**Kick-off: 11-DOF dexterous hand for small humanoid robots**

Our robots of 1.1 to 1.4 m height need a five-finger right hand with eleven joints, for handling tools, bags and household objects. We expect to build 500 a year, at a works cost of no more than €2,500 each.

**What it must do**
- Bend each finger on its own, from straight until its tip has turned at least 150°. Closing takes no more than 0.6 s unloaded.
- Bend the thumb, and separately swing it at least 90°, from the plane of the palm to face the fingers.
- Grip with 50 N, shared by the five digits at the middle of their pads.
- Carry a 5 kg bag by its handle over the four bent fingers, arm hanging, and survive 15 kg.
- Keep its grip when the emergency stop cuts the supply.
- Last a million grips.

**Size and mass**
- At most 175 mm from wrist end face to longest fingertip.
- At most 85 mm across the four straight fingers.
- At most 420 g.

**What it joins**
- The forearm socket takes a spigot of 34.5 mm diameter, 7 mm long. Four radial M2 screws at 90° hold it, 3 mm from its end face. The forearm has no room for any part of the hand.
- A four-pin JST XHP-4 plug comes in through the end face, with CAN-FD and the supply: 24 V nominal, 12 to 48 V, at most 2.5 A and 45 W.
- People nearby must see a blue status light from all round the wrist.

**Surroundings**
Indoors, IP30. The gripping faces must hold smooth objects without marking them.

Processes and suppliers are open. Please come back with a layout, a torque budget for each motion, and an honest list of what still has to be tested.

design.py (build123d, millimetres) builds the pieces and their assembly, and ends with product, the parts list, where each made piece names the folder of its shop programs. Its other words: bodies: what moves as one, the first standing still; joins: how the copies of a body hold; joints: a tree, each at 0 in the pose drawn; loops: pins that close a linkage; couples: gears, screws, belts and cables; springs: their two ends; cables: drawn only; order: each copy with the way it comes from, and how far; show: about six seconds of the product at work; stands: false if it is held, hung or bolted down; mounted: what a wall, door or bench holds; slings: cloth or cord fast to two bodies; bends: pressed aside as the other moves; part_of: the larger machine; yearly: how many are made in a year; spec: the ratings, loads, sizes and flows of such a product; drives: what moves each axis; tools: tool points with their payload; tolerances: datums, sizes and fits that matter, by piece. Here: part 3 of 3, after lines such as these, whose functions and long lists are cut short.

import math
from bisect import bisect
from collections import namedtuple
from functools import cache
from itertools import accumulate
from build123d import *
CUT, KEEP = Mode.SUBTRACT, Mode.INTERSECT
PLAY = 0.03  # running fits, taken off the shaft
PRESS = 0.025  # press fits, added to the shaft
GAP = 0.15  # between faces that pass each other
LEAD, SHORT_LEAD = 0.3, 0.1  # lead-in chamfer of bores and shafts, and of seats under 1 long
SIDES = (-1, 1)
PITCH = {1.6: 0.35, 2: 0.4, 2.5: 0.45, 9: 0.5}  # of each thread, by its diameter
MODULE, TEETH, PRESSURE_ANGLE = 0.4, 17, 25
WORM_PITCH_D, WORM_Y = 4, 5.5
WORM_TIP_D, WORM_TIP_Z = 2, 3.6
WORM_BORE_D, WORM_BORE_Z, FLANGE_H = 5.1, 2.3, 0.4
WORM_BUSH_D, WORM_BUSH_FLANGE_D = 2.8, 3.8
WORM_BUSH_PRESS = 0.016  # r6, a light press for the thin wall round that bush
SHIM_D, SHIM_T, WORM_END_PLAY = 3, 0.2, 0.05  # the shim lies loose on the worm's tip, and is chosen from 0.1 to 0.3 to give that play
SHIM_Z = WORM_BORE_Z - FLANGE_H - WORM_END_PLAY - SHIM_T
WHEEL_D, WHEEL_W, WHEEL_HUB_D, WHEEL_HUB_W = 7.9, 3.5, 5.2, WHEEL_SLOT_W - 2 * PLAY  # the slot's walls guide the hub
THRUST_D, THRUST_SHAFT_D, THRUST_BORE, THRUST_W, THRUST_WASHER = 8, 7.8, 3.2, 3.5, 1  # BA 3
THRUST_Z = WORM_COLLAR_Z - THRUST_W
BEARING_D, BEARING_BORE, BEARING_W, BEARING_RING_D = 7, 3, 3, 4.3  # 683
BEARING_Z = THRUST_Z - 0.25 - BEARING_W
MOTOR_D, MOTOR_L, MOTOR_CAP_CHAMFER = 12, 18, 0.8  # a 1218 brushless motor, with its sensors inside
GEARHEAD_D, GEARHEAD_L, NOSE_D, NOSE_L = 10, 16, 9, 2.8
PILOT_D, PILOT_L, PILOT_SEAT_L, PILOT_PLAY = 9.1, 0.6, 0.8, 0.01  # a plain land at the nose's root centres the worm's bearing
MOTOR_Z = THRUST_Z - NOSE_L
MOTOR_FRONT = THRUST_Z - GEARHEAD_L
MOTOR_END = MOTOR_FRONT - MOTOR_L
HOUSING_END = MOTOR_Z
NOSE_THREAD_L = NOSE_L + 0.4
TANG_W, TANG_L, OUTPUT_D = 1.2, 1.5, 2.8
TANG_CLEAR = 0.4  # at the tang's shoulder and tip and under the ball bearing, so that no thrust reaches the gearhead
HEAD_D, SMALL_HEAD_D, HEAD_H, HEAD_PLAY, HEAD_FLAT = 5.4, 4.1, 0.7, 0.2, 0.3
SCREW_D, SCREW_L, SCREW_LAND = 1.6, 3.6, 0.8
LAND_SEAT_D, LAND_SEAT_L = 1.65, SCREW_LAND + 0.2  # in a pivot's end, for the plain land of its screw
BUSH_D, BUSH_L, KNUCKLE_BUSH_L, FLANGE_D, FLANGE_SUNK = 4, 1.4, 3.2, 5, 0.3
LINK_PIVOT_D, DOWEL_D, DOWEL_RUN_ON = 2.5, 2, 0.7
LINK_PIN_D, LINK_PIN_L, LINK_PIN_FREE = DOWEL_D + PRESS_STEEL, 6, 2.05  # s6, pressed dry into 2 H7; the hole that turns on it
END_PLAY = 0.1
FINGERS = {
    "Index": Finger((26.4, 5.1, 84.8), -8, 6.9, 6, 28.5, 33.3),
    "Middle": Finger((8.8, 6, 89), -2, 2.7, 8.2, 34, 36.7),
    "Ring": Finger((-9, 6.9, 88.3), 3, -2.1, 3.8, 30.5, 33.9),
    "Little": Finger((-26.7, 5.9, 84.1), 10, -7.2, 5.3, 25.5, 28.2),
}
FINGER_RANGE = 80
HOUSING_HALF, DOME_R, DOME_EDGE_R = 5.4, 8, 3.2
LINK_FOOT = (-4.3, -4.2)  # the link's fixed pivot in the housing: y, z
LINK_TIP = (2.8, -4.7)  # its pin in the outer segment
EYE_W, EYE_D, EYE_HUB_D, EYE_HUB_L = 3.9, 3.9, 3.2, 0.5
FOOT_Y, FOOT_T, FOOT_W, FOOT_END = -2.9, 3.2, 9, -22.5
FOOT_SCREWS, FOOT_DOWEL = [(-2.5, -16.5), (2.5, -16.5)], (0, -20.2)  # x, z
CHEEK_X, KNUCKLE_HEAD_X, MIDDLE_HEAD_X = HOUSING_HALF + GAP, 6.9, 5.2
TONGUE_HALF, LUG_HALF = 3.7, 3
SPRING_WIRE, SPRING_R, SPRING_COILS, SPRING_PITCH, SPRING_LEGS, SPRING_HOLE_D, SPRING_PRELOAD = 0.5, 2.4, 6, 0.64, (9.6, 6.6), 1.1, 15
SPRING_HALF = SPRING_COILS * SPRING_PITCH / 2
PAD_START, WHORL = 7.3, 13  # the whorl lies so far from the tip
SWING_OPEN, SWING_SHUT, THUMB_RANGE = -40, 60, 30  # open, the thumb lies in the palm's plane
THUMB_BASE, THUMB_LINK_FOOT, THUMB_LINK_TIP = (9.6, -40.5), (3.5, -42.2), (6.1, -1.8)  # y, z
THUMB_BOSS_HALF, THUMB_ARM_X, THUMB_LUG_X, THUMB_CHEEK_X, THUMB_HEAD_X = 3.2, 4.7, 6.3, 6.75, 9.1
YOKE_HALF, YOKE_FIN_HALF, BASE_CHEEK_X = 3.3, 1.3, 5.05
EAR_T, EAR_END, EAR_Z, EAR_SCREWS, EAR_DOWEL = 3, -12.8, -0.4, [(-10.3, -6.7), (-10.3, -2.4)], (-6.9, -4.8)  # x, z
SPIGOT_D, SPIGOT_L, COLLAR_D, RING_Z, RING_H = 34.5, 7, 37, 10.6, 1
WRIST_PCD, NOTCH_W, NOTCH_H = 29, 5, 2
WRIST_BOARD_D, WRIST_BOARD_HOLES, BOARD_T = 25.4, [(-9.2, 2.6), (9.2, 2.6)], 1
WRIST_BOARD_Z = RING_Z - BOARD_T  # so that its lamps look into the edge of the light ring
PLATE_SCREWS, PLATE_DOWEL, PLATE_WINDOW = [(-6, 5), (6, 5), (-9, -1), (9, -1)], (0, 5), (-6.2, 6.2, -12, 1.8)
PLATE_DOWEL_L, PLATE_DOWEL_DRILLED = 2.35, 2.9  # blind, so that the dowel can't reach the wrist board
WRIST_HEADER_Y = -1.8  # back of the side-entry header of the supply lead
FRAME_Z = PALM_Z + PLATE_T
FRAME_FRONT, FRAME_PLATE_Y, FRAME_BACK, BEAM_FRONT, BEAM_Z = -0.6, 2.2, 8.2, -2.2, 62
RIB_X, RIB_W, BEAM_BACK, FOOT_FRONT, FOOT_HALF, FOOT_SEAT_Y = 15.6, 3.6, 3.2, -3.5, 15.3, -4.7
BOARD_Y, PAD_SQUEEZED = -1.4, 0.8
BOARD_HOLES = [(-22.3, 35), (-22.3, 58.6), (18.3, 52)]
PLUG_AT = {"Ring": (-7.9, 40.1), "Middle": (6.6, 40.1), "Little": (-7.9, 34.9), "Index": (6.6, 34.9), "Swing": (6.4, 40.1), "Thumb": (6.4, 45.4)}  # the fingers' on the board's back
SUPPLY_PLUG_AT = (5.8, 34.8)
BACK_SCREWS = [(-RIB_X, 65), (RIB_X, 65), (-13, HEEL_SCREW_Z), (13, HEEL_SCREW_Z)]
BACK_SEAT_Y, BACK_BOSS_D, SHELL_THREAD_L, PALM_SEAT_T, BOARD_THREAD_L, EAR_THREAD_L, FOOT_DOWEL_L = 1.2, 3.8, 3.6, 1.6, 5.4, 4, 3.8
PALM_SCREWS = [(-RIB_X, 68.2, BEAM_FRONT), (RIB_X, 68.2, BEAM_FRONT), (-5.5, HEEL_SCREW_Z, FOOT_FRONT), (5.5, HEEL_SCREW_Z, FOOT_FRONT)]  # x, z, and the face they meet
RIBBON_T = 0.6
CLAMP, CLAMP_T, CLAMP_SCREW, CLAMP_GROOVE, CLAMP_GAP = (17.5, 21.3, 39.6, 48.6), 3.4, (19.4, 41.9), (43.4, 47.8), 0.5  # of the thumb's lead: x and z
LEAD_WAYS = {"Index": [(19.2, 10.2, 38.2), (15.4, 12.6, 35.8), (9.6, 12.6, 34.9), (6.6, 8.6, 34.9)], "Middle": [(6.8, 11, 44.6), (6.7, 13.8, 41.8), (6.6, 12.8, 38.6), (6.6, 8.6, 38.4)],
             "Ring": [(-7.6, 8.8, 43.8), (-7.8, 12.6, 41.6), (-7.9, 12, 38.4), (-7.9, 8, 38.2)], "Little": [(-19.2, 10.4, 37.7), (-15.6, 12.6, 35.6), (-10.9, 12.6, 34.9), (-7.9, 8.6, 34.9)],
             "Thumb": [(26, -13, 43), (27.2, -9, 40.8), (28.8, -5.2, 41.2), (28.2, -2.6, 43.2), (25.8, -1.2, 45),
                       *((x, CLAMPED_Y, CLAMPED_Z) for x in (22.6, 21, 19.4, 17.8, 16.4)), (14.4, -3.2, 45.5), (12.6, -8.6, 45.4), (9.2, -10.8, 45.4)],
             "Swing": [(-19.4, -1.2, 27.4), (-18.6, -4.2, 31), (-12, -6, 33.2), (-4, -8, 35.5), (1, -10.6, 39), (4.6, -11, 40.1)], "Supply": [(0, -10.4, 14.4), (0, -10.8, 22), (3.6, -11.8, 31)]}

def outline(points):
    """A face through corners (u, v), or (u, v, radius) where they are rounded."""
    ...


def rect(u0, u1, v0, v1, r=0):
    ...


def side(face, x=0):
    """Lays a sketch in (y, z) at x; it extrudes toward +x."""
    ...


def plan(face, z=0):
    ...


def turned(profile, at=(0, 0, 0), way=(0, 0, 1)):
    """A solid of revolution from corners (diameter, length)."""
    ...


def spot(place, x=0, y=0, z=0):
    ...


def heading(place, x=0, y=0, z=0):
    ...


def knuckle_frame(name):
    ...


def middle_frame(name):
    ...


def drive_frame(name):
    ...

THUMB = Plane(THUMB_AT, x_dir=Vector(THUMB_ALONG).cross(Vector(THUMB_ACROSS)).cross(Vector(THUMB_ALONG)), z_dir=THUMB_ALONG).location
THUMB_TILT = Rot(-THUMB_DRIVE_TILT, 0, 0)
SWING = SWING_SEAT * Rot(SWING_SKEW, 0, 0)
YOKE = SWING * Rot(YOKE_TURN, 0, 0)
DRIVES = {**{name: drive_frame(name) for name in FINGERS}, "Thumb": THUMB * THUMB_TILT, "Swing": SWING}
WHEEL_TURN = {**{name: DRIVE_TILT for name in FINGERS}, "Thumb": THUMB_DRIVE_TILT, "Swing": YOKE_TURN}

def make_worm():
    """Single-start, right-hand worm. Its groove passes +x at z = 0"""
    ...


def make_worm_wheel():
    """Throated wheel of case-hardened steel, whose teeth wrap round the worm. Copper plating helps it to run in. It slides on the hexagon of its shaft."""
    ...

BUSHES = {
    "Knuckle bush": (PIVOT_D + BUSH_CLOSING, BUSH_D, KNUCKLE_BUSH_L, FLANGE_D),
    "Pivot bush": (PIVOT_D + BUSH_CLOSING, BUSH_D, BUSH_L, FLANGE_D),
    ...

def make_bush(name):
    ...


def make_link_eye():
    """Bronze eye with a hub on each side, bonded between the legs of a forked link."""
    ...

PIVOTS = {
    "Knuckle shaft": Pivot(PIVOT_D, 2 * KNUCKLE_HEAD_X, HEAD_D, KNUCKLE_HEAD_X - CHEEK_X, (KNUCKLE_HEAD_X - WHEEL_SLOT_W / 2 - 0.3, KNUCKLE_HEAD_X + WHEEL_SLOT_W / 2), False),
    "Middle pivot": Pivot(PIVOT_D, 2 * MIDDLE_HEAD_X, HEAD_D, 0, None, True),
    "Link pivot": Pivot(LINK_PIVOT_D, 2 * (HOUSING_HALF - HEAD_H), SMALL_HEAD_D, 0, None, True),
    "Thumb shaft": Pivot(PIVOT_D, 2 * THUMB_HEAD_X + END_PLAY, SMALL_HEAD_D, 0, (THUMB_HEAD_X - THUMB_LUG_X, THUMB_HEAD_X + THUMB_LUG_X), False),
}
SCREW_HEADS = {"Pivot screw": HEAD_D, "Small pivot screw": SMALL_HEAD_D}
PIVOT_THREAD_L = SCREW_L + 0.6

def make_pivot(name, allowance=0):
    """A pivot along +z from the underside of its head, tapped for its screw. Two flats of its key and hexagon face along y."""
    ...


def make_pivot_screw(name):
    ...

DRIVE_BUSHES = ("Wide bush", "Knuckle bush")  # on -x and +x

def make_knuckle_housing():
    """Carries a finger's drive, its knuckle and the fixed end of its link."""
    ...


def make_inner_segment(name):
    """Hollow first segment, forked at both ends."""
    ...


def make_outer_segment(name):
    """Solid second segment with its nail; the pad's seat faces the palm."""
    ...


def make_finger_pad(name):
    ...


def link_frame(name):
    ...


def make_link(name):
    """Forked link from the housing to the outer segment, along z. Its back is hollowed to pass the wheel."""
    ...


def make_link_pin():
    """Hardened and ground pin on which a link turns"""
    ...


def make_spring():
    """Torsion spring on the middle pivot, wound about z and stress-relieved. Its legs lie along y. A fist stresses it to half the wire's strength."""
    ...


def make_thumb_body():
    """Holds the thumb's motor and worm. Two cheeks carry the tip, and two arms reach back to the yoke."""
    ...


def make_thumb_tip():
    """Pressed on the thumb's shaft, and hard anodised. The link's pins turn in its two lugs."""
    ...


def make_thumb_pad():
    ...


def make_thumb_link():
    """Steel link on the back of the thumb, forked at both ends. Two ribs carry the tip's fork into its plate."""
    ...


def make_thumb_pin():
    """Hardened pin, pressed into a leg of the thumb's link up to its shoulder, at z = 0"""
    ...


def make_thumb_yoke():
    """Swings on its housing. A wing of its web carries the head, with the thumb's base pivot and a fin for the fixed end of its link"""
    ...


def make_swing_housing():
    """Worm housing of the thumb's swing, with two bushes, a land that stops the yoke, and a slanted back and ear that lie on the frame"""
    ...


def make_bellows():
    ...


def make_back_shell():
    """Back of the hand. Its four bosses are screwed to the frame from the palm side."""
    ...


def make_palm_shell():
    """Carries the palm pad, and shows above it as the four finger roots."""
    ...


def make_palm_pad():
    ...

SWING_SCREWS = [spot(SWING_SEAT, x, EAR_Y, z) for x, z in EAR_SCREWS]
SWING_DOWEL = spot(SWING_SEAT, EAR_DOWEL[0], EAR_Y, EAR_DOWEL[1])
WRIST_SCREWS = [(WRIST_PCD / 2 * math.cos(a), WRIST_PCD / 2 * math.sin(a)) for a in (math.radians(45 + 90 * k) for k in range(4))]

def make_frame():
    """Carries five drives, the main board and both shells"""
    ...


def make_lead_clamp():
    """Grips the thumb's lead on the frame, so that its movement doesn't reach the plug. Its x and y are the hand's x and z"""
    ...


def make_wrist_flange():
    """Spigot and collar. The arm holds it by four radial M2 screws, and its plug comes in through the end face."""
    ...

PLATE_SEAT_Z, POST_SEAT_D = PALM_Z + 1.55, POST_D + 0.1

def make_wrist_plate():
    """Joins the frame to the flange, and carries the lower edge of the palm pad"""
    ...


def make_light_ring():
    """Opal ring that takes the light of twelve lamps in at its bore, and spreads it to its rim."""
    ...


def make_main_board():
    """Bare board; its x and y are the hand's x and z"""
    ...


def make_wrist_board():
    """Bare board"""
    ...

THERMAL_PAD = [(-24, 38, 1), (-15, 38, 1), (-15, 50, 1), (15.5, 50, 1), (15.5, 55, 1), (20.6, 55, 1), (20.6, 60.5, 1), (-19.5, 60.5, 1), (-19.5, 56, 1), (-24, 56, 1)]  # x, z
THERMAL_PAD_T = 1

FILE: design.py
def make_thermal_pad():
    """Leads the heat of the converter and the motor bridges to the frame"""
    with BuildPart() as pad:
        extrude(outline(THERMAL_PAD), THERMAL_PAD_T)
    return pad.part


# ---------------------------------------------------------------- bought parts
def make_gearmotor():
    """Coreless motor on its slimmer gearhead. The threaded nose takes the worm's ball bearing inside and its thrust bearing on the end."""
    floor, hole, pilot = BEARING_Z - TANG_CLEAR, OUTPUT_D + PLAY, PILOT_D - PILOT_PLAY
    with BuildPart() as motor:
        add(turned([(0, MOTOR_END), (MOTOR_D - 2 * MOTOR_CAP_CHAMFER, MOTOR_END), (MOTOR_D, MOTOR_END + MOTOR_CAP_CHAMFER), (MOTOR_D, MOTOR_FRONT - LEAD), (MOTOR_D - 2 * LEAD, MOTOR_FRONT),
                    (GEARHEAD_D, MOTOR_FRONT), (GEARHEAD_D, MOTOR_Z), (pilot, MOTOR_Z), (pilot, MOTOR_Z + PILOT_L), (NOSE_D, MOTOR_Z + PILOT_L), (NOSE_D, THRUST_Z - LEAD),
                    (NOSE_D - 2 * LEAD, THRUST_Z), (BEARING_D + 0.3, THRUST_Z), (BEARING_D, THRUST_Z - 0.15), (BEARING_D, floor), (5.4, floor), (5.4, floor - 0.3), (hole, floor - 0.3), (hole, MOTOR_Z - 3), (0, MOTOR_Z - 3)]))
    return motor.part


def make_gearmotor_shaft():
    start = MOTOR_Z - 3 + PLAY
    with BuildPart() as shaft:
        add(turned([(0, start), (OUTPUT_D, start), (OUTPUT_D, BEARING_Z + TANG_L), (0, BEARING_Z + TANG_L)]))
        for way in SIDES:
            flat = (TANG_W - PLAY) / 2
            extrude(side(outline([(way * y, BEARING_Z + z) for y, z in ((flat, -TANG_CLEAR), (flat, TANG_L - LEAD), (flat - LEAD, TANG_L), (2, TANG_L), (2, -TANG_CLEAR))])), 2, both=True, mode=CUT)
    return shaft.part


def make_thrust_washer(on_shaft):
    """Shaft washer with the ball cage, or housing washer, of a BA 3 thrust ball bearing."""
    inner = THRUST_W - THRUST_WASHER
    turning = [(THRUST_BORE, THRUST_WASHER), (THRUST_SHAFT_D - 0.4, THRUST_WASHER), (THRUST_SHAFT_D - 0.4, inner), (THRUST_SHAFT_D, inner), (THRUST_SHAFT_D, THRUST_W), (BEARING_BORE, THRUST_W), (BEARING_BORE, inner), (THRUST_BORE, inner)]
    with BuildPart() as washer:
        add(turned(turning if on_shaft else [(THRUST_BORE, 0), (THRUST_D, 0), (THRUST_D, THRUST_WASHER), (THRUST_BORE, THRUST_WASHER)]))
    return washer.part


def make_shim():
    with BuildPart() as shim:
        Cylinder(SHIM_D / 2, SHIM_T, align=(Align.CENTER, Align.CENTER, Align.MIN))
        Hole(WORM_TIP_D / 2 + 0.02)
    return shim.part


def make_bearing_ring(inner):
    """Inner or outer ring of a 683 ball bearing."""
    with BuildPart() as ring:
        with BuildSketch():
            Circle((BEARING_RING_D if inner else BEARING_D) / 2)
            Circle((BEARING_BORE if inner else BEARING_RING_D + 0.1) / 2, mode=CUT)
        extrude(amount=BEARING_W)
    return ring.part


def make_screw(d, length, pan=False):
    """ISO 4762 cap screw, or ISO 7045 pan head screw."""
    head, high = (2 * d, 0.8 * d) if pan else ({1.6: 3, 2: 3.8}[d], d)
    with BuildPart() as screw:
        add(turned([(0, -length), (0.76 * d, -length), (d, 0.12 * d - length), (d, 0), (head, 0), (head, high * (0.45 if pan else 0.9)), (head * (0.6 if pan else 0.92), high), (0, high)]))
        with BuildSketch(Plane.XY.offset(high)):
            if pan:
                Rectangle(d, 0.4)
                Rectangle(0.4, d)
            else:
                RegularPolygon(0.75, 6, major_radius=False)
        extrude(amount=-0.55 * high, mode=CUT)
    return screw.part


def make_dowel(length=6):
    with BuildPart() as dowel:
        add(turned([(0, 0), (DOWEL_D - 0.4, 0), (DOWEL_D, 0.2), (DOWEL_D, length - 0.2), (DOWEL_D - 0.4, length), (0, length)]))
    return dowel.part


def make_inlet_header():
    """JST XH top-entry header with four pins at 2.5 mm, and the two slots that key its plug. Its solder tails aren't drawn"""
    with BuildPart() as header:
        Box(12.4, 5.75, 7, align=(Align.CENTER, Align.CENTER, Align.MIN))
        extrude(plan(rect(-5.45, 5.45, -2.1, 2.1), 1.8), 7, mode=CUT)
        with Locations((-3.75, -2.5, 6), (3.75, -2.5, 6)):
            Box(1.2, 1.2, 6, mode=CUT)
        with BuildSketch(Plane.XY.offset(1.8)), Locations((0, -0.5)), GridLocations(2.5, 0, 4, 1):
            Rectangle(0.64, 0.64)
        extrude(amount=4.2)
    return header.part


HEADER_H, HEADER_W, PLUG_H = 4.25, 2.9, 5.8


def make_header(pins):
    """JST SH header, 1 mm pitch; the side-entry one is the same body laid down."""
    with BuildPart() as header:
        Box(pins + 2, HEADER_W, HEADER_H, align=(Align.CENTER, Align.CENTER, Align.MIN))
        extrude(plan(rect(-pins / 2 - 0.5, pins / 2 + 0.5, -1.05, 0.85), 1), HEADER_H, mode=CUT)
    return header.part


def make_plug(pins, ears=0.5):
    with BuildPart() as plug:
        extrude(plan(rect(-pins / 2 - 0.5 - PRESS / 2, pins / 2 + 0.5 + PRESS / 2, -1.05, 0.85), 1), HEADER_H - 1)
        extrude(plan(rect(-pins / 2 - 0.5 - ears, pins / 2 + 0.5 + ears, -1.4, 1.4), HEADER_H), PLUG_H - HEADER_H)
    return plug.part


# ---------------------------------------------------------------- places
def facing(at, way, across=None):
    return Plane(at, z_dir=way, x_dir=across).location


def along_x(x, y=0, z=0, way=1):
    """A place whose z runs along x, and whose -y points to -z."""
    return facing((x, y, z), (way, 0, 0), (0, way, 0))


def worm_place(name):
    return DRIVES[name] * Pos(0, WORM_Y, 0) * Rot(0, 0, -90 - TEETH * WHEEL_TURN[name])


def wheel_place(name):
    return DRIVES[name] * Rot(WHEEL_TURN[name], 0, 0) * along_x(0)


def link_foot_frame(name):
    return drive_frame(name) * Pos(0, *LINK_FOOT)


BASE = THUMB * Pos(0, *THUMB_BASE)
LEAD_CLAMP = Plane.XZ.offset(-FRAME_FRONT).location
MAIN_BOARD = Plane.XZ.offset(-BOARD_Y).location
MOTOR_HEADERS = [MAIN_BOARD * Pos(*PLUG_AT[name]) * (Rot(180, 0, 0) if name in FINGERS else Pos(0, 0, BOARD_T)) for name in DRIVES]
SUPPLY_HEADERS = [Pos(0, WRIST_HEADER_Y, RING_Z + HEADER_W / 2) * Rot(90, 0, 0), MAIN_BOARD * Pos(*SUPPLY_PLUG_AT, BOARD_T)]
BUSH_OUT = FLANGE_H - FLANGE_SUNK

if __name__ == "__main__":
    housing, worm, wheel, eye, spring = make_knuckle_housing(), make_worm(), make_worm_wheel(), make_link_eye(), make_spring()
    motor, motor_shaft, outer_ring, inner_ring = make_gearmotor(), make_gearmotor_shaft(), make_bearing_ring(False), make_bearing_ring(True)
    shaft_washer, housing_washer, shim = make_thrust_washer(True), make_thrust_washer(False), make_shim()
    knuckle_bush, bush, thumb_bush, wide_bush, worm_bush = map(make_bush, BUSHES)
    knuckle_shaft, middle_pivot, link_pivot, thumb_shaft = map(make_pivot, PIVOTS)
    pivot_screw, small_screw = map(make_pivot_screw, SCREW_HEADS)
    foot_screw, ear_screw, plate_screw, flange_screw = make_screw(2, 5, True), make_screw(2, 6), make_screw(2, 5), make_screw(2, 14)
    back_screw, palm_screw, board_screw = make_screw(1.6, 10), make_screw(1.6, 5), make_screw(1.6, 4, True)
    dowel, link_pin, thumb_pin = make_dowel(), make_link_pin(), make_thumb_pin()
    motor_header, motor_plug, supply_plug = make_header(7), make_plug(7), make_plug(8, PRESS / 2)
    assembly = Compound(children=[
        Location() * make_wrist_flange(),  # Wrist flange-1
        Pos(0, 0, WRIST_BOARD_Z) * Rot(180, 0, 0) * make_inlet_header(),  # Inlet header-1
        Pos(0, 0, WRIST_BOARD_Z) * make_wrist_board(),  # Wrist board-1
        Pos(0, 0, RING_Z) * make_light_ring(),  # Light ring-1
        Location() * make_wrist_plate(),  # Wrist plate-1
        Location() * make_frame(),  # Frame-1
        MAIN_BOARD * make_main_board(),  # Main board-1
        MAIN_BOARD * Pos(0, 0, -PAD_SQUEEZED) * make_thermal_pad(),  # Thermal pad-1
        LEAD_CLAMP * make_lead_clamp(),  # Lead clamp-1
        Location() * make_back_shell(),  # Back shell-1
        Location() * make_palm_shell(),  # Palm shell-1
        Location() * make_palm_pad(),  # Palm pad-1
        Location() * make_bellows(),  # Bellows-1
        *[drive_frame(name) * housing for name in FINGERS],  # Knuckle housing
        knuckle_frame("Index") * make_inner_segment("Index"),  # Index inner segment-1
        knuckle_frame("Middle") * make_inner_segment("Middle"),  # Middle inner segment-1
        knuckle_frame("Ring") * make_inner_segment("Ring"),  # Ring inner segment-1
        knuckle_frame("Little") * make_inner_segment("Little"),  # Little inner segment-1
        middle_frame("Index") * make_outer_segment("Index"),  # Index outer segment-1
        middle_frame("Middle") * make_outer_segment("Middle"),  # Middle outer segment-1
        middle_frame("Ring") * make_outer_segment("Ring"),  # Ring outer segment-1
        middle_frame("Little") * make_outer_segment("Little"),  # Little outer segment-1
        middle_frame("Index") * make_finger_pad("Index"),  # Index pad-1
        middle_frame("Middle") * make_finger_pad("Middle"),  # Middle pad-1
        middle_frame("Ring") * make_finger_pad("Ring"),  # Ring pad-1
        middle_frame("Little") * make_finger_pad("Little"),  # Little pad-1
        knuckle_frame("Index") * link_frame("Index") * make_link("Index"),  # Index link-1
        knuckle_frame("Middle") * link_frame("Middle") * make_link("Middle"),  # Middle link-1
        knuckle_frame("Ring") * link_frame("Ring") * make_link("Ring"),  # Ring link-1
        knuckle_frame("Little") * link_frame("Little") * make_link("Little"),  # Little link-1
        *[link_foot_frame(name) * along_x(-EYE_W / 2) * eye for name in FINGERS],  # Link eye
        *[middle_frame(name) * facing((0, 0, 0), (1, 0, 0), (0, -1, 0)) * spring for name in FINGERS],  # Finger spring
        SWING * make_swing_housing(),  # Swing housing-1
        YOKE * make_thumb_yoke(),  # Thumb yoke-1
        THUMB * make_thumb_body(),  # Thumb body-1
        THUMB * make_thumb_tip(),  # Thumb tip-1
        THUMB * make_thumb_pad(),  # Thumb pad-1
        THUMB * make_thumb_link(),  # Thumb link-1
        *[place * Pos(0, WORM_Y, 0) * motor for place in DRIVES.values()],  # Gearmotor
        *[worm_place(name) * motor_shaft for name in DRIVES],  # Gearmotor shaft
        *[worm_place(name) * worm for name in DRIVES],  # Worm
        *[wheel_place(name) * wheel for name in DRIVES],  # Worm wheel
        *[place * Pos(0, WORM_Y, WORM_BORE_Z - FLANGE_H) * worm_bush for place in DRIVES.values()],  # Worm bush
        *[place * Pos(0, WORM_Y, BEARING_Z) * outer_ring for place in DRIVES.values()],  # Bearing outer ring
        *[place * Pos(0, WORM_Y, BEARING_Z) * inner_ring for place in DRIVES.values()],  # Bearing inner ring
        *[place * Pos(0, WORM_Y, THRUST_Z) * housing_washer for place in DRIVES.values()],  # Thrust bearing housing washer
        *[place * Pos(0, WORM_Y, THRUST_Z) * shaft_washer for place in DRIVES.values()],  # Thrust bearing shaft washer
        *[place * Pos(0, WORM_Y, SHIM_Z) * shim for place in DRIVES.values()],  # Shim
        *[DRIVES[name] * along_x(HOUSING_HALF + BUSH_OUT, way=-1) * knuckle_bush for name in (*FINGERS, "Swing")],  # Knuckle bush
        *[DRIVES[name] * along_x(-HOUSING_HALF - BUSH_OUT) * wide_bush for name in (*FINGERS, "Swing")],  # Wide bush
        THUMB * along_x(FLANGE_H - THUMB_CHEEK_X, way=-1) * wide_bush,  # Wide bush-6
        *[middle_frame(name) * along_x(way * (TONGUE_HALF + BUSH_OUT), way=-way) * bush for name in FINGERS for way in SIDES],  # Pivot bush
        *[BASE * along_x(way * (BASE_CHEEK_X + BUSH_OUT), way=-way) * bush for way in SIDES],  # Pivot bush
        THUMB * along_x(THUMB_CHEEK_X - FLANGE_H) * thumb_bush,  # Thumb bush-1
        *[place * along_x(-KNUCKLE_HEAD_X) * knuckle_shaft for place in (*map(knuckle_frame, FINGERS), YOKE)],  # Knuckle shaft
        *[place * along_x(-MIDDLE_HEAD_X) * middle_pivot for place in (*map(middle_frame, FINGERS), BASE)],  # Middle pivot
        *[link_foot_frame(name) * along_x(HEAD_H - HOUSING_HALF) * link_pivot for name in FINGERS],  # Link pivot
        THUMB * along_x(-THUMB_HEAD_X - END_PLAY / 2) * thumb_shaft,  # Thumb shaft-1
        *[place * along_x(KNUCKLE_HEAD_X, way=-1) * pivot_screw for place in (*map(knuckle_frame, FINGERS), YOKE)],  # Pivot screw
        *[place * along_x(MIDDLE_HEAD_X, way=-1) * pivot_screw for place in (*map(middle_frame, FINGERS), BASE)],  # Pivot screw
        *[link_foot_frame(name) * along_x(HOUSING_HALF - HEAD_H, way=-1) * small_screw for name in FINGERS],  # Small pivot screw
        THUMB * along_x(THUMB_HEAD_X + END_PLAY / 2, way=-1) * small_screw,  # Small pivot screw-5
        *[middle_frame(name) * along_x(-LINK_PIN_L / 2, *LINK_TIP) * link_pin for name in FINGERS],  # Link pin
        THUMB * along_x(-LINK_PIN_L / 2, *THUMB_LINK_FOOT) * link_pin,  # Link pin-5
        *[THUMB * along_x(way * THUMB_ARM_X, *THUMB_LINK_TIP, way=-way) * thumb_pin for way in SIDES],  # Thumb link pin
        *[drive_frame(name) * facing((FOOT_DOWEL[0], FOOT_Y + 3, FOOT_DOWEL[1]), (0, -1, 0)) * dowel for name in FINGERS],  # Dowel
        facing(SWING_DOWEL + (0, 3, 0), (0, -1, 0)) * dowel,  # Dowel-5
        Pos(*PLATE_DOWEL, FRAME_Z - PLATE_DOWEL_L + GAP) * dowel,  # Dowel-6
        *[drive_frame(name) * facing((x, FOOT_SEAT_Y, z), (0, -1, 0)) * foot_screw for name in FINGERS for x, z in FOOT_SCREWS],  # Finger screw
        *[facing(at - (0, EAR_T, 0), (0, -1, 0)) * ear_screw for at in SWING_SCREWS],  # Swing screw
        *[facing((x, y, PLATE_SEAT_Z), (0, 0, -1)) * plate_screw for x, y in PLATE_SCREWS],  # Plate screw
        *[facing((x, y, NOTCH_H), (0, 0, -1)) * flange_screw for x, y in WRIST_SCREWS],  # Flange screw
        *[facing((x, BACK_SEAT_Y, z), (0, -1, 0)) * back_screw for x, z in BACK_SCREWS],  # Back shell screw
        *[facing((x, y - PALM_SEAT_T, z), (0, -1, 0)) * palm_screw for x, z, y in PALM_SCREWS],  # Palm shell screw
        *[MAIN_BOARD * Pos(x, z, BOARD_T) * board_screw for x, z in BOARD_HOLES],  # Board screw
        *[Pos(x, y, WRIST_BOARD_Z + BOARD_T) * board_screw for x, y in WRIST_BOARD_HOLES],  # Board screw
        LEAD_CLAMP * Pos(*CLAMP_SCREW, CLAMP_T) * make_screw(1.6, 6),  # Clamp screw-1
        *[place * motor_header for place in MOTOR_HEADERS],  # Motor header
        *[place * motor_plug for place in MOTOR_HEADERS],  # Motor plug
        SUPPLY_HEADERS[0] * make_header(8),  # Wrist header-1
        SUPPLY_HEADERS[1] * make_header(8),  # Supply header-1
        *[place * supply_plug for place in SUPPLY_HEADERS],  # Supply plug
    ])


# ---------------------------------------------------------------- product
GREY, RUBBER = "#46585f anodised aluminium", "#3a3a3a plastic"
ALLOY, SHELL_ALLOY, STAINLESS, BRONZE = "aluminium 7075-T6", "aluminium 6061-T6", "stainless steel 303", "phosphor bronze"
LINK_STEEL, WORM_STEEL, WHEEL_STEEL, SPRING_STEEL = "alloy steel 42CrMo4", "stainless steel 420", "case-hardening steel 16MnCr5", "stainless spring steel 301"
# The motor is a catalogue one, such as Faulhaber's 1218 S 006 B, with 1.8 mN m an ampere. It is rated at 0.7 A, and the firmware limits it to 0.85 A.
GEARHEAD, RATED, PEAK, SPEED = 100, 0.71, 0.85, 160  # ratio; N m and degrees a second at the joint
GEARMOTOR = (f"brushless servo motor {MOTOR_D} x {MOTOR_L}, coreless, 9 V 6.3 W 0.7 A, with analogue Hall sensors inside "
             f"and three-stage planetary gearhead {GEARHEAD_D} x {GEARHEAD_L}, {GEARHEAD}:1")
THRUST_BEARING = "thrust ball bearing BA 3, 3 x 8 x 3.5, static rating 720 N"  # a worm pushes with 250 N at the peak


def made(name, material, finish, *threads, **more):
    return {name: {"folder": name.lower().replace(" ", "_"), "material": material, "finish": finish, **({"threads": list(threads)} if threads else {}), **more}}


def thread(d, at, way, length, male=False):
    return {"male": male, "d": d, "pitch": PITCH[d], "from": list(at), "to": list(Vector(at) + Vector(way) * length)}


def copies(name, *numbers):
    return [f"{name}-{n}" for n in numbers]


def hinge(name, on, moves, place, axis=(1, 0, 0), **more):
    return {"name": name, "type": "hinge", "on": on, "moves": moves, "at": list(place.position), "axis": list(heading(place, *axis)), **more}


def put(names, way=(0, 0, 1), travel=30, place=Location(), **more):
    return {"put": [names] if isinstance(names, str) else names, "from": list(heading(place, *way)), "travel": travel, **more}


def put_by(name, place, *moves):
    return {"put": [name], "path": [list(heading(place, *move)) for move in moves]}


def motor_thread(place=Location()):
    return thread(NOSE_D, spot(place, 0, WORM_Y, HOUSING_END + PILOT_SEAT_L), heading(place, z=1), NOSE_THREAD_L - PILOT_SEAT_L)


pieces = {
    **made("Wrist flange", SHELL_ALLOY, GREY),
    **made("Wrist plate", SHELL_ALLOY, "aluminium"),
    **made("Light ring", "PC", "#2fa8ff plastic"),
    **made("Frame", ALLOY, "aluminium"),
    **made("Lead clamp", SHELL_ALLOY, "aluminium"),
    **made("Back shell", SHELL_ALLOY, GREY),
    **made("Palm shell", SHELL_ALLOY, GREY),
    **made("Palm pad", "silicone", RUBBER),
    **made("Bellows", "silicone", RUBBER),
    **made("Thermal pad", "silicone", "#8fb4d0 plastic"),
    **made("Main board", "FR4", "green"),
    **made("Wrist board", "FR4", "green"),
    **made("Knuckle housing", ALLOY, GREY, motor_thread()),
    **made("Swing housing", ALLOY, GREY, motor_thread()),
    **made("Thumb yoke", ALLOY, GREY),
    **made("Thumb body", ALLOY, GREY, motor_thread(THUMB_TILT)),
    **made("Thumb tip", ALLOY, GREY),
    **made("Thumb link", LINK_STEEL, "#46585f paint"),
    **made("Link pin", WORM_STEEL, "stainless steel"),
    **made("Thumb link pin", WORM_STEEL, "stainless steel"),
    **made("Thumb pad", "silicone", RUBBER),
    **made("Worm", WORM_STEEL, "stainless steel"),
    **made("Worm wheel", WHEEL_STEEL, "copper"),
    **made("Link eye", BRONZE, "bronze"),
    **made("Finger spring", SPRING_STEEL, "stainless steel", flexible=True),
    "Bearing outer ring": {"bought": "BEARING 683"},  # shielded and greased for life
    "Bearing inner ring": {"bought": "BEARING 683"},
    "Thrust bearing housing washer": {"bought": THRUST_BEARING, "finish": "steel", "material": "bearing steel 100Cr6", "grams": 0.25},

    "Thrust bearing shaft washer": {"bought": THRUST_BEARING, "finish": "steel", "material": "bearing steel 100Cr6", "grams": 0.4},
    "Shim": {"bought": "shim ring 2 x 3 x 0.2", "finish": "steel", "material": "spring steel", "grams": 0.006},
    "Gearmotor": {"bought": GEARMOTOR, "finish": "stainless steel", "grams": 16, "threads": [thread(NOSE_D, (0, 0, MOTOR_Z + PILOT_L), (0, 0, 1), NOSE_L - PILOT_L, True)]},
    "Gearmotor shaft": {"bought": GEARMOTOR, "finish": "steel", "grams": 0.2},
    "Inlet header": {"bought": "keyed header JST B4B-XH-A, 4 pins, 250 V 3 A", "finish": "white plastic", "material": "PA6", "grams": 0.4},
    "Motor header": {"bought": "header JST BM07B-SRSS-TB, 7 pins, 50 V 1 A", "finish": "ivory plastic", "material": "PA6", "grams": 0.15},
    "Motor plug": {"bought": "keyed plug JST SHR-07V-S-B, 7 pins, 50 V 1 A", "finish": "white plastic", "material": "PA6", "grams": 0.1},
    "Wrist header": {"bought": "header JST SM08B-SRSS-TB, 8 pins, 50 V 1 A", "finish": "ivory plastic", "material": "PA6", "grams": 0.15},
    "Supply header": {"bought": "header JST BM08B-SRSS-TB, 8 pins, 50 V 1 A", "finish": "ivory plastic", "material": "PA6", "grams": 0.15},
    "Supply plug": {"bought": "keyed plug JST SHR-08V-S, 8 pins, 50 V 1 A", "finish": "white plastic", "material": "PA6", "grams": 0.1},
    "Dowel": {"bought": "ISO2338 2x6"},
    # All screws, the pivots' too (0.05 N m), and the motors' noses take medium threadlocker
    "Finger screw": {"bought": "ISO7045 M2x5"},
    "Swing screw": {"bought": "ISO4762 M2x6"},
    "Plate screw": {"bought": "ISO4762 M2x5"},
    "Flange screw": {"bought": "ISO4762 M2x14", "finish": "stainless steel"},
    "Back shell screw": {"bought": "ISO4762 M1.6x10"},
    "Palm shell screw": {"bought": "ISO4762 M1.6x5"},
    "Clamp screw": {"bought": "ISO4762 M1.6x6"},
    "Board screw": {"bought": "ISO7045 M1.6x4"},
}
for name in BUSHES:
    pieces |= made(name, BRONZE, "bronze")
for name, pivot in PIVOTS.items():
    pieces |= made(name, WORM_STEEL if pivot.seat else STAINLESS, "stainless steel", thread(SCREW_D, (0, 0, pivot.length - LAND_SEAT_L), (0, 0, -1), PIVOT_THREAD_L - LAND_SEAT_L))
for name in SCREW_HEADS:
    pieces |= made(name, STAINLESS, "stainless steel", thread(SCREW_D, (0, 0, 1.5), (0, 0, 1), SCREW_L - 1.5, True))
for name in FINGERS:
    pieces |= made(f"{name} inner segment", ALLOY, GREY) | made(f"{name} outer segment", ALLOY, GREY) | made(f"{name} pad", "silicone", RUBBER) | made(f"{name} link", LINK_STEEL, "blackened steel")

bodies, joints, loops, couples, springs, drives, joins, order = {"palm": ["Frame-1"]}, [], [], [], [], [], [], []


def worm_drive(name, housing, on, wheel_joint, joint):
    """Lists one worm stage, and gives the steps that build it into its housing.

    Worm and bearings are set on the motor's tang in plain sight, with the shim greased onto the tip, and screwed in with it. The wheel is packed with MoS2 grease, meshed on a setting pin,
    and turned by the worm until its hexagon lines up with the key's hole; the drive shaft pushes the pin out.
    """
    n, place, worm = list(DRIVES).index(name) + 1, DRIVES[name], f"{name.lower()} worm"
    unit, thrust, bearing = ([f"{part}-{n}" for part in parts] for parts in (("Gearmotor", "Gearmotor shaft"), ("Thrust bearing housing washer", "Thrust bearing shaft washer"), ("Bearing outer ring", "Bearing inner ring")))
    bodies[worm] = [f"Worm-{n}", f"Shim-{n}", unit[1], thrust[1], bearing[1]]
    joints.append(hinge(worm, on, worm, place * Pos(0, WORM_Y, 0), (0, 0, 1)))
    couples.append({"follows": worm, "drive": wheel_joint, "ratio": -TEETH, "between": [f"Worm-{n}", f"Worm wheel-{n}"]})
    drives.append({"joint": joint, "by": unit, "rated": RATED, "peak": PEAK, "speed": SPEED})
    joins.extend([[f"Worm bush-{n}", housing, "press"], [bearing[1], f"Worm-{n}", "press"], [thrust[1], f"Worm-{n}", "press"]])
    cartridge = [{"put": [f"Worm-{n}"]}, *(put(parts, (0, 0, -1), 15, place) for parts in (thrust, bearing, unit)), put(f"Shim-{n}", (0, 0, 1), 5, place)]
    return [put(f"Worm bush-{n}", (0, 0, -1), 50, place), {"group": f"{name.lower()} cartridge", "steps": cartridge}, put(f"@{name.lower()} cartridge", (0, 0, -1), 50, place), put(f"Worm wheel-{n}", (0, -1, 0), 15, place)]


def from_both_sides(left, right, place, travel=22):
    return [put(left, (-1, 0, 0), travel, place), put(right, (1, 0, 0), travel, place)]


for n, name in enumerate(FINGERS, 1):
    finger, root, mid = name.lower(), knuckle_frame(name), middle_frame(name)
    housing_n, inner, outer, pad, link = f"Knuckle housing-{n}", *(f"{name} {part}-1" for part in ("inner segment", "outer segment", "pad", "link"))
    root_bushes, mid_bushes = [f"{bush}-{n}" for bush in DRIVE_BUSHES], copies("Pivot bush", 2 * n - 1, 2 * n)
    bodies[f"{finger} inner"] = [inner, f"Worm wheel-{n}", f"Knuckle shaft-{n}", f"Middle pivot-{n}", *copies("Pivot screw", n, n + 5), f"Finger spring-{n}"]
    bodies[f"{finger} outer"] = [outer, pad, f"Link pin-{n}", *mid_bushes]
    bodies[f"{finger} link"] = [link, f"Link eye-{n}"]
    joints += [hinge(f"{finger} knuckle", "palm", f"{finger} inner", root, range=[0, FINGER_RANGE]), hinge(f"{finger} middle", f"{finger} inner", f"{finger} outer", mid),
               hinge(f"{finger} link", "palm", f"{finger} link", link_foot_frame(name))]
    loops.append({"between": [f"{finger} link", f"{finger} outer"], "at": list(spot(mid, 0, *LINK_TIP)), "axis": list(heading(mid, x=1))})
    springs.append({"copy": f"Finger spring-{n}", "from": [f"{finger} inner", list(spot(mid, SPRING_HALF, -SPRING_R, -SPRING_LEGS[0]))], "to": [f"{finger} outer", list(spot(mid, -SPRING_HALF, -SPRING_R, SPRING_LEGS[1]))]})
    # Pads are bonded with silicone adhesive, and eyes and dowels set with retaining compound
    joins += [[pad, outer, "glue"], [f"Link pin-{n}", outer, "press"], [f"Link eye-{n}", link, "glue"], [f"Dowel-{n}", housing_n, "glue"], *([b, housing_n, "press"] for b in root_bushes), *([b, outer, "press"] for b in mid_bushes),
              [f"Knuckle shaft-{n}", inner, "press"]]
    tip_steps = [{"put": [outer]}, put(pad, (0, -1, 0), 12, mid), *from_both_sides(*mid_bushes, mid), put(f"Finger spring-{n}", (0, 0, -1), 20, mid),
                 {"group": f"{finger} fork", "steps": [{"put": [link]}, put(f"Link eye-{n}", (0, 0, -1), 10, root * link_frame(name))]}, put(f"@{finger} fork", (0, 0, -1), 10, mid), put(f"Link pin-{n}", (1, 0, 0), 12, mid)]
    digit_steps = [{"put": [inner]}, {"group": f"{finger} tip", "steps": tip_steps}, put_by(f"@{finger} tip", root, (0, 0.2, 2.6), (0, 7.1, 10.3 + 0.3 * FINGERS[name].inner), (0, 0, 30)), *from_both_sides(f"Middle pivot-{n}", f"Pivot screw-{n + 5}", mid)]
    order.append({"group": finger, "steps": [
        {"put": [housing_n]}, put(f"Dowel-{n}", (0, -1, 0), 10, drive_frame(name)), *from_both_sides(*root_bushes, root), *worm_drive(name, housing_n, "palm", f"{finger} knuckle", f"{finger} knuckle"),
        {"group": f"{finger} digit", "steps": digit_steps}, put_by(f"@{finger} digit", root, (0, -1.45, 3), (0, 0, 20)),
        *from_both_sides(f"Knuckle shaft-{n}", f"Pivot screw-{n}", root), *from_both_sides(f"Link pivot-{n}", f"Small pivot screw-{n}", root)]})

base_bushes, swing_bushes, tip_bushes, thumb_pins = copies("Pivot bush", 9, 10), [f"{bush}-5" for bush in DRIVE_BUSHES], ["Wide bush-6", "Thumb bush-1"], copies("Thumb link pin", 1, 2)
bodies["thumb yoke"] = ["Thumb yoke-1", "Worm wheel-6", "Knuckle shaft-5", "Middle pivot-5", *copies("Pivot screw", 5, 10), "Link pin-5"]
bodies["thumb body"] = ["Thumb body-1", "Gearmotor-5", "Worm bush-5", "Bearing outer ring-5", "Thrust bearing housing washer-5", *base_bushes, *tip_bushes]
bodies["thumb tip"] = ["Thumb tip-1", "Thumb pad-1", "Worm wheel-5", "Thumb shaft-1", "Small pivot screw-5"]
bodies["thumb link"] = ["Thumb link-1", *thumb_pins]
joints += [hinge("thumb swing", "palm", "thumb yoke", SWING, range=[SWING_OPEN, SWING_SHUT]), hinge("thumb base", "thumb yoke", "thumb body", BASE, range=[0, THUMB_RANGE]),
           hinge("thumb tip", "thumb body", "thumb tip", THUMB), hinge("thumb link", "thumb yoke", "thumb link", THUMB * Pos(0, *THUMB_LINK_FOOT))]
loops.append({"between": ["thumb link", "thumb tip"], "at": list(spot(THUMB, 0, *THUMB_LINK_TIP)), "axis": list(heading(THUMB, x=1))})
joins += [["Thumb pad-1", "Thumb tip-1", "glue"], ["Link pin-5", "Thumb yoke-1", "press"], ["Dowel-5", "Frame-1", "glue"], ["Dowel-6", "Frame-1", "glue"],
          *([c, "Thumb link-1", "press"] for c in thumb_pins), *([c, "Thumb body-1", "press"] for c in base_bushes + tip_bushes), *([c, "Swing housing-1", "press"] for c in swing_bushes),
          ["Knuckle shaft-5", "Thumb yoke-1", "press"], ["Thumb shaft-1", "Thumb tip-1", "press"],
          ["Thermal pad-1", "Frame-1", "glue"],  # self-adhesive
          *(["Palm pad-1", c, "glue"] for c in ("Palm shell-1", "Back shell-1", "Wrist plate-1", "Bellows-1")),  # with silicone adhesive, all round its edge
          ["Bellows-1", "Thumb body-1", "glue"],  # its cuff, with the same
          ["Inlet header-1", "Wrist board-1", "solder"], ["Wrist header-1", "Wrist board-1", "solder"], ["Supply header-1", "Main board-1", "solder"],
          *([f"Motor header-{n}", "Main board-1", "solder"] for n in range(1, 7)),
          # Plugs hold by their contacts' friction and pull out by hand
          *([f"Motor plug-{n}", f"Motor header-{n}", "press"] for n in range(1, 7)), ["Supply plug-1", "Wrist header-1", "press"], ["Supply plug-2", "Supply header-1", "press"]]
PALM, BACK, DOWN = (0, -1, 0), (0, 1, 0), (0, 0, -1)
order += [
    {"group": "thumb", "steps": [
        {"put": ["Thumb body-1"]}, *(put_by(bush, THUMB, (-way * 2.8, 0, 0), (0, 0, 12)) for way, bush in zip(SIDES, tip_bushes)), *from_both_sides(*base_bushes, THUMB),
        # The thumb's wheel is on the tip's shaft, and the link passes its turn to the base one to one
        *worm_drive("Thumb", "Thumb body-1", "thumb body", "thumb tip", "thumb base"),
        {"group": "thumb end", "steps": [{"put": ["Thumb tip-1"]}, put("Thumb pad-1", PALM, 15, THUMB), put("Thumb link-1", DOWN, 10, THUMB), *from_both_sides(*thumb_pins, THUMB)]},
        put_by("@thumb end", THUMB, (0, 1.5, 8), (0, 25, 0)), *from_both_sides("Thumb shaft-1", "Small pivot screw-5", THUMB),
        {"group": "swing drive", "steps": [{"put": ["Swing housing-1"]}, *from_both_sides(*swing_bushes, SWING), *worm_drive("Swing", "Swing housing-1", "palm", "thumb swing", "thumb swing"),
                                           put("Thumb yoke-1", (0, 0, 1), 25, YOKE), *from_both_sides("Knuckle shaft-5", "Pivot screw-5", SWING)]},
        put("@swing drive", DOWN, 15, THUMB), put("Link pin-5", (1, 0, 0), 15, THUMB), *from_both_sides("Middle pivot-5", "Pivot screw-10", THUMB)]},
    {"group": "main board", "steps": [{"put": ["Main board-1"]}, put(copies("Motor header", 1, 2, 3, 4), BACK), put([*copies("Motor header", 5, 6), "Supply header-1"], PALM)]},
    {"group": "wrist", "steps": [{"put": ["Wrist flange-1"]}, {"group": "wrist board", "steps": [{"put": ["Wrist board-1"]}, put("Wrist header-1"), put("Inlet header-1", DOWN), put_by("Supply plug-1", Location(), (0, -3.35, 0), (0, 0, 10))]}, put("@wrist board"),
                                 put(copies("Board screw", 4, 5)), put("Light ring-1")]},
    {"put": ["Frame-1"]}, put("Dowel-5", PALM), put("Dowel-6", DOWN), put("Wrist plate-1", DOWN), put(copies("Plate screw", 1, 2, 3, 4), DOWN),
    *(step for n, name in enumerate(FINGERS, 1) for step in (put(f"@{name.lower()}", BACK, 30, drive_frame(name)), put(copies("Finger screw", 2 * n - 1, 2 * n), PALM, 15, drive_frame(name)))),
    put("Thermal pad-1", PALM), put("@main board", PALM), put(copies("Board screw", 1, 2, 3), PALM),
    # The thumb lies beside its seat while its lead is clamped
    put("Lead clamp-1", PALM), put("Clamp screw-1", PALM), put("@thumb", PALM, 40), put(copies("Swing screw", 1, 2), PALM),
]


def ribbon(start, points, end, first="palm"):
    """A flat lead that leaves one place along its z, and comes to a plug from above."""
    stations = [start.position, *map(Vector, points), spot(end, z=PLUG_H)]
    ways = [heading(start, z=1), *((b - a).normalized() for a, b in zip(stations, stations[2:])), heading(end, z=-1)]
    return {"d": RIBBON_T, "finish": "black rubber", "through": [[first if k == 0 else "palm", list(at), list(way)] for k, (at, way) in enumerate(zip(stations, ways))]}


# Rails: 12 to 48 V from the arm through the inlet header (pins 4 and 3), the wrist board's fuse, diode, surge clamp and damping capacitor, and three pairs
# of the supply lead. It is 2.5 A at most: under 18 V the firmware shares that among the motors. CAN (pins 1 and 2) takes the supply lead's other two wires.
# On the main board a 5 A step-down converter gives 9 V to the six bridges (4.2 A with all motors at their rating, which the firmware also keeps their sum to),
# and a second one 3.3 V (0.5 A) to the controller, the CAN-FD transceiver and the rotor sensors. What the motors return in braking goes to 100 uF and a chopper:
# from 9.7 V a comparator switches 1.8 ohm across the rail, which takes 5.4 A, more than all six give. The controller reads that rail too.
# Each motor has its own three-phase bridge (1.3 A) on three timer outputs, a shunt by which the firmware holds it to 0.85 A, and one seven-wire lead
# (1 A a contact): three phases, 3.3 V, ground, and two of its analogue Hall signals, which go to analogue inputs and give the rotor's angle at power-up.
# The worms alone could creep under vibration, so each motor still needs a brake that closes without current. The arm's stop button cuts the supply; the controller sees it fall, and saves its counts of turns.
# Zero is found once, at 0.1 A, on the homing stops. The light ring's twelve lamps and their regulator are on the wrist board.
cables = [ribbon(DRIVES[name] * Pos(0, WORM_Y, MOTOR_END) * Rot(180, 0, 0), LEAD_WAYS[name], header, "thumb body" if name == "Thumb" else "palm") for name, header in zip(DRIVES, MOTOR_HEADERS)]
cables.append(ribbon(SUPPLY_HEADERS[0] * Pos(0, 0, PLUG_H), LEAD_WAYS["Supply"], SUPPLY_HEADERS[1]))


def pose(swing, base, *fingers, seconds):
    return {"move": {"thumb swing": swing, "thumb base": base, **{f"{name.lower()} knuckle": angle for name, angle in zip(FINGERS, fingers)}}, "seconds": seconds}


product = {
    "name": "Dexterous robot hand with eleven joints", "yearly": 500,
    "pieces": pieces, "bodies": bodies, "joins": joins, "joints": joints, "loops": loops, "couples": couples, "springs": springs, "drives": drives, "cables": cables,
    "order": order + [
        put(copies("Motor plug", 1, 2, 3, 4), BACK), put([*copies("Motor plug", 5, 6), "Supply plug-2"], PALM),
        put("@wrist", DOWN), put(copies("Flange screw", 1, 2, 3, 4), DOWN), put("Back shell-1", BACK), put(copies("Back shell screw", 1, 2, 3, 4), PALM),
        put("Palm shell-1", PALM, 70), put(copies("Palm shell screw", 1, 2, 3, 4), PALM), put("Palm pad-1", PALM, 90), put("Bellows-1", (0, 0, 1), 90, THUMB)],
    "bends": [["Bellows-1", c] for c in ("Thumb yoke-1", "Middle pivot-5", "Thumb link-1", "Gearmotor shaft-5")],
    "slings": [["Bellows-1", "palm", "thumb body"]],
    # A hook load of 5 kg lies across the four inner segments
    "tools": [{"on": f"{name} inner segment-1", "at": list(spot(knuckle_frame(name), 0, -5, 15)), "payload_kg": 1.25} for name in FINGERS],
    # The wheel's hub is gauged, so that it runs free in its slot with little room to leave the worm's middle
    "tolerances": {"Worm wheel": {"datums": [[WHEEL_HUB_D / 2 - LEAD, 0, -WHEEL_HUB_W / 2]], "features": [{"at": [WHEEL_HUB_D / 2 - LEAD, 0, WHEEL_HUB_W / 2], "place": 0.02}]},
                   "Worm bush": {"features": [{"at": [(WORM_BUSH_D + WORM_BUSH_PRESS) / 2, 0, 2 * FLANGE_H], "size": "h6"}]}},
    "stands": False, "mounted": ["Wrist flange-1"], "part_of": "humanoid robot",
    "show": [{"light": True, "seconds": 0.3}, pose(SWING_OPEN, 0, 0, 0, 0, 0, seconds=0.5), pose(0, 0, *[FINGER_RANGE] * 4, seconds=0.8), pose(0, 0, 0, 0, 0, 0, seconds=0.8),
             pose(SWING_SHUT, 12, 0, 55, FINGER_RANGE / 2, FINGER_RANGE, seconds=0.9), pose(35, 5, 0, 0, 0, 0, seconds=0.8), pose(45, 16, 54, 30, 20, 12, seconds=0.9), pose(25, 0, 0, 0, 0, 0, seconds=0.6),
             pose(25, THUMB_RANGE, 0, 0, 0, 0, seconds=0.5), pose(0, 0, 0, 0, 0, 0, seconds=0.6)],
    "spec": {"grams": 379, "size": [None, None, 159], "volts": 24, "watts": 45, "ip": 30,
             # A grip of 50 N, shared by five digits, in the middle of their pads. The long middle finger takes less, and the little one more
             "loads": [{"on": f"{name} outer segment-1", "newtons": {"Middle": 8, "Little": 12}.get(name, 10), "way": list(heading(middle_frame(name), y=1)), "at": list(spot(middle_frame(name), 0, -4, FINGERS[name].outer - WHORL))} for name in FINGERS]
             + [{"on": "Thumb tip-1", "newtons": 10, "way": list(heading(THUMB, y=1)), "at": list(spot(THUMB, 0, -4, 12))}]
             # The hook's limit of 15 kg, on the locked worms
             + [{"on": f"{name} inner segment-1", "newtons": 37, "way": list(heading(knuckle_frame(name), y=1)), "at": list(spot(knuckle_frame(name), 0, -4, 15))} for name in FINGERS]},
}
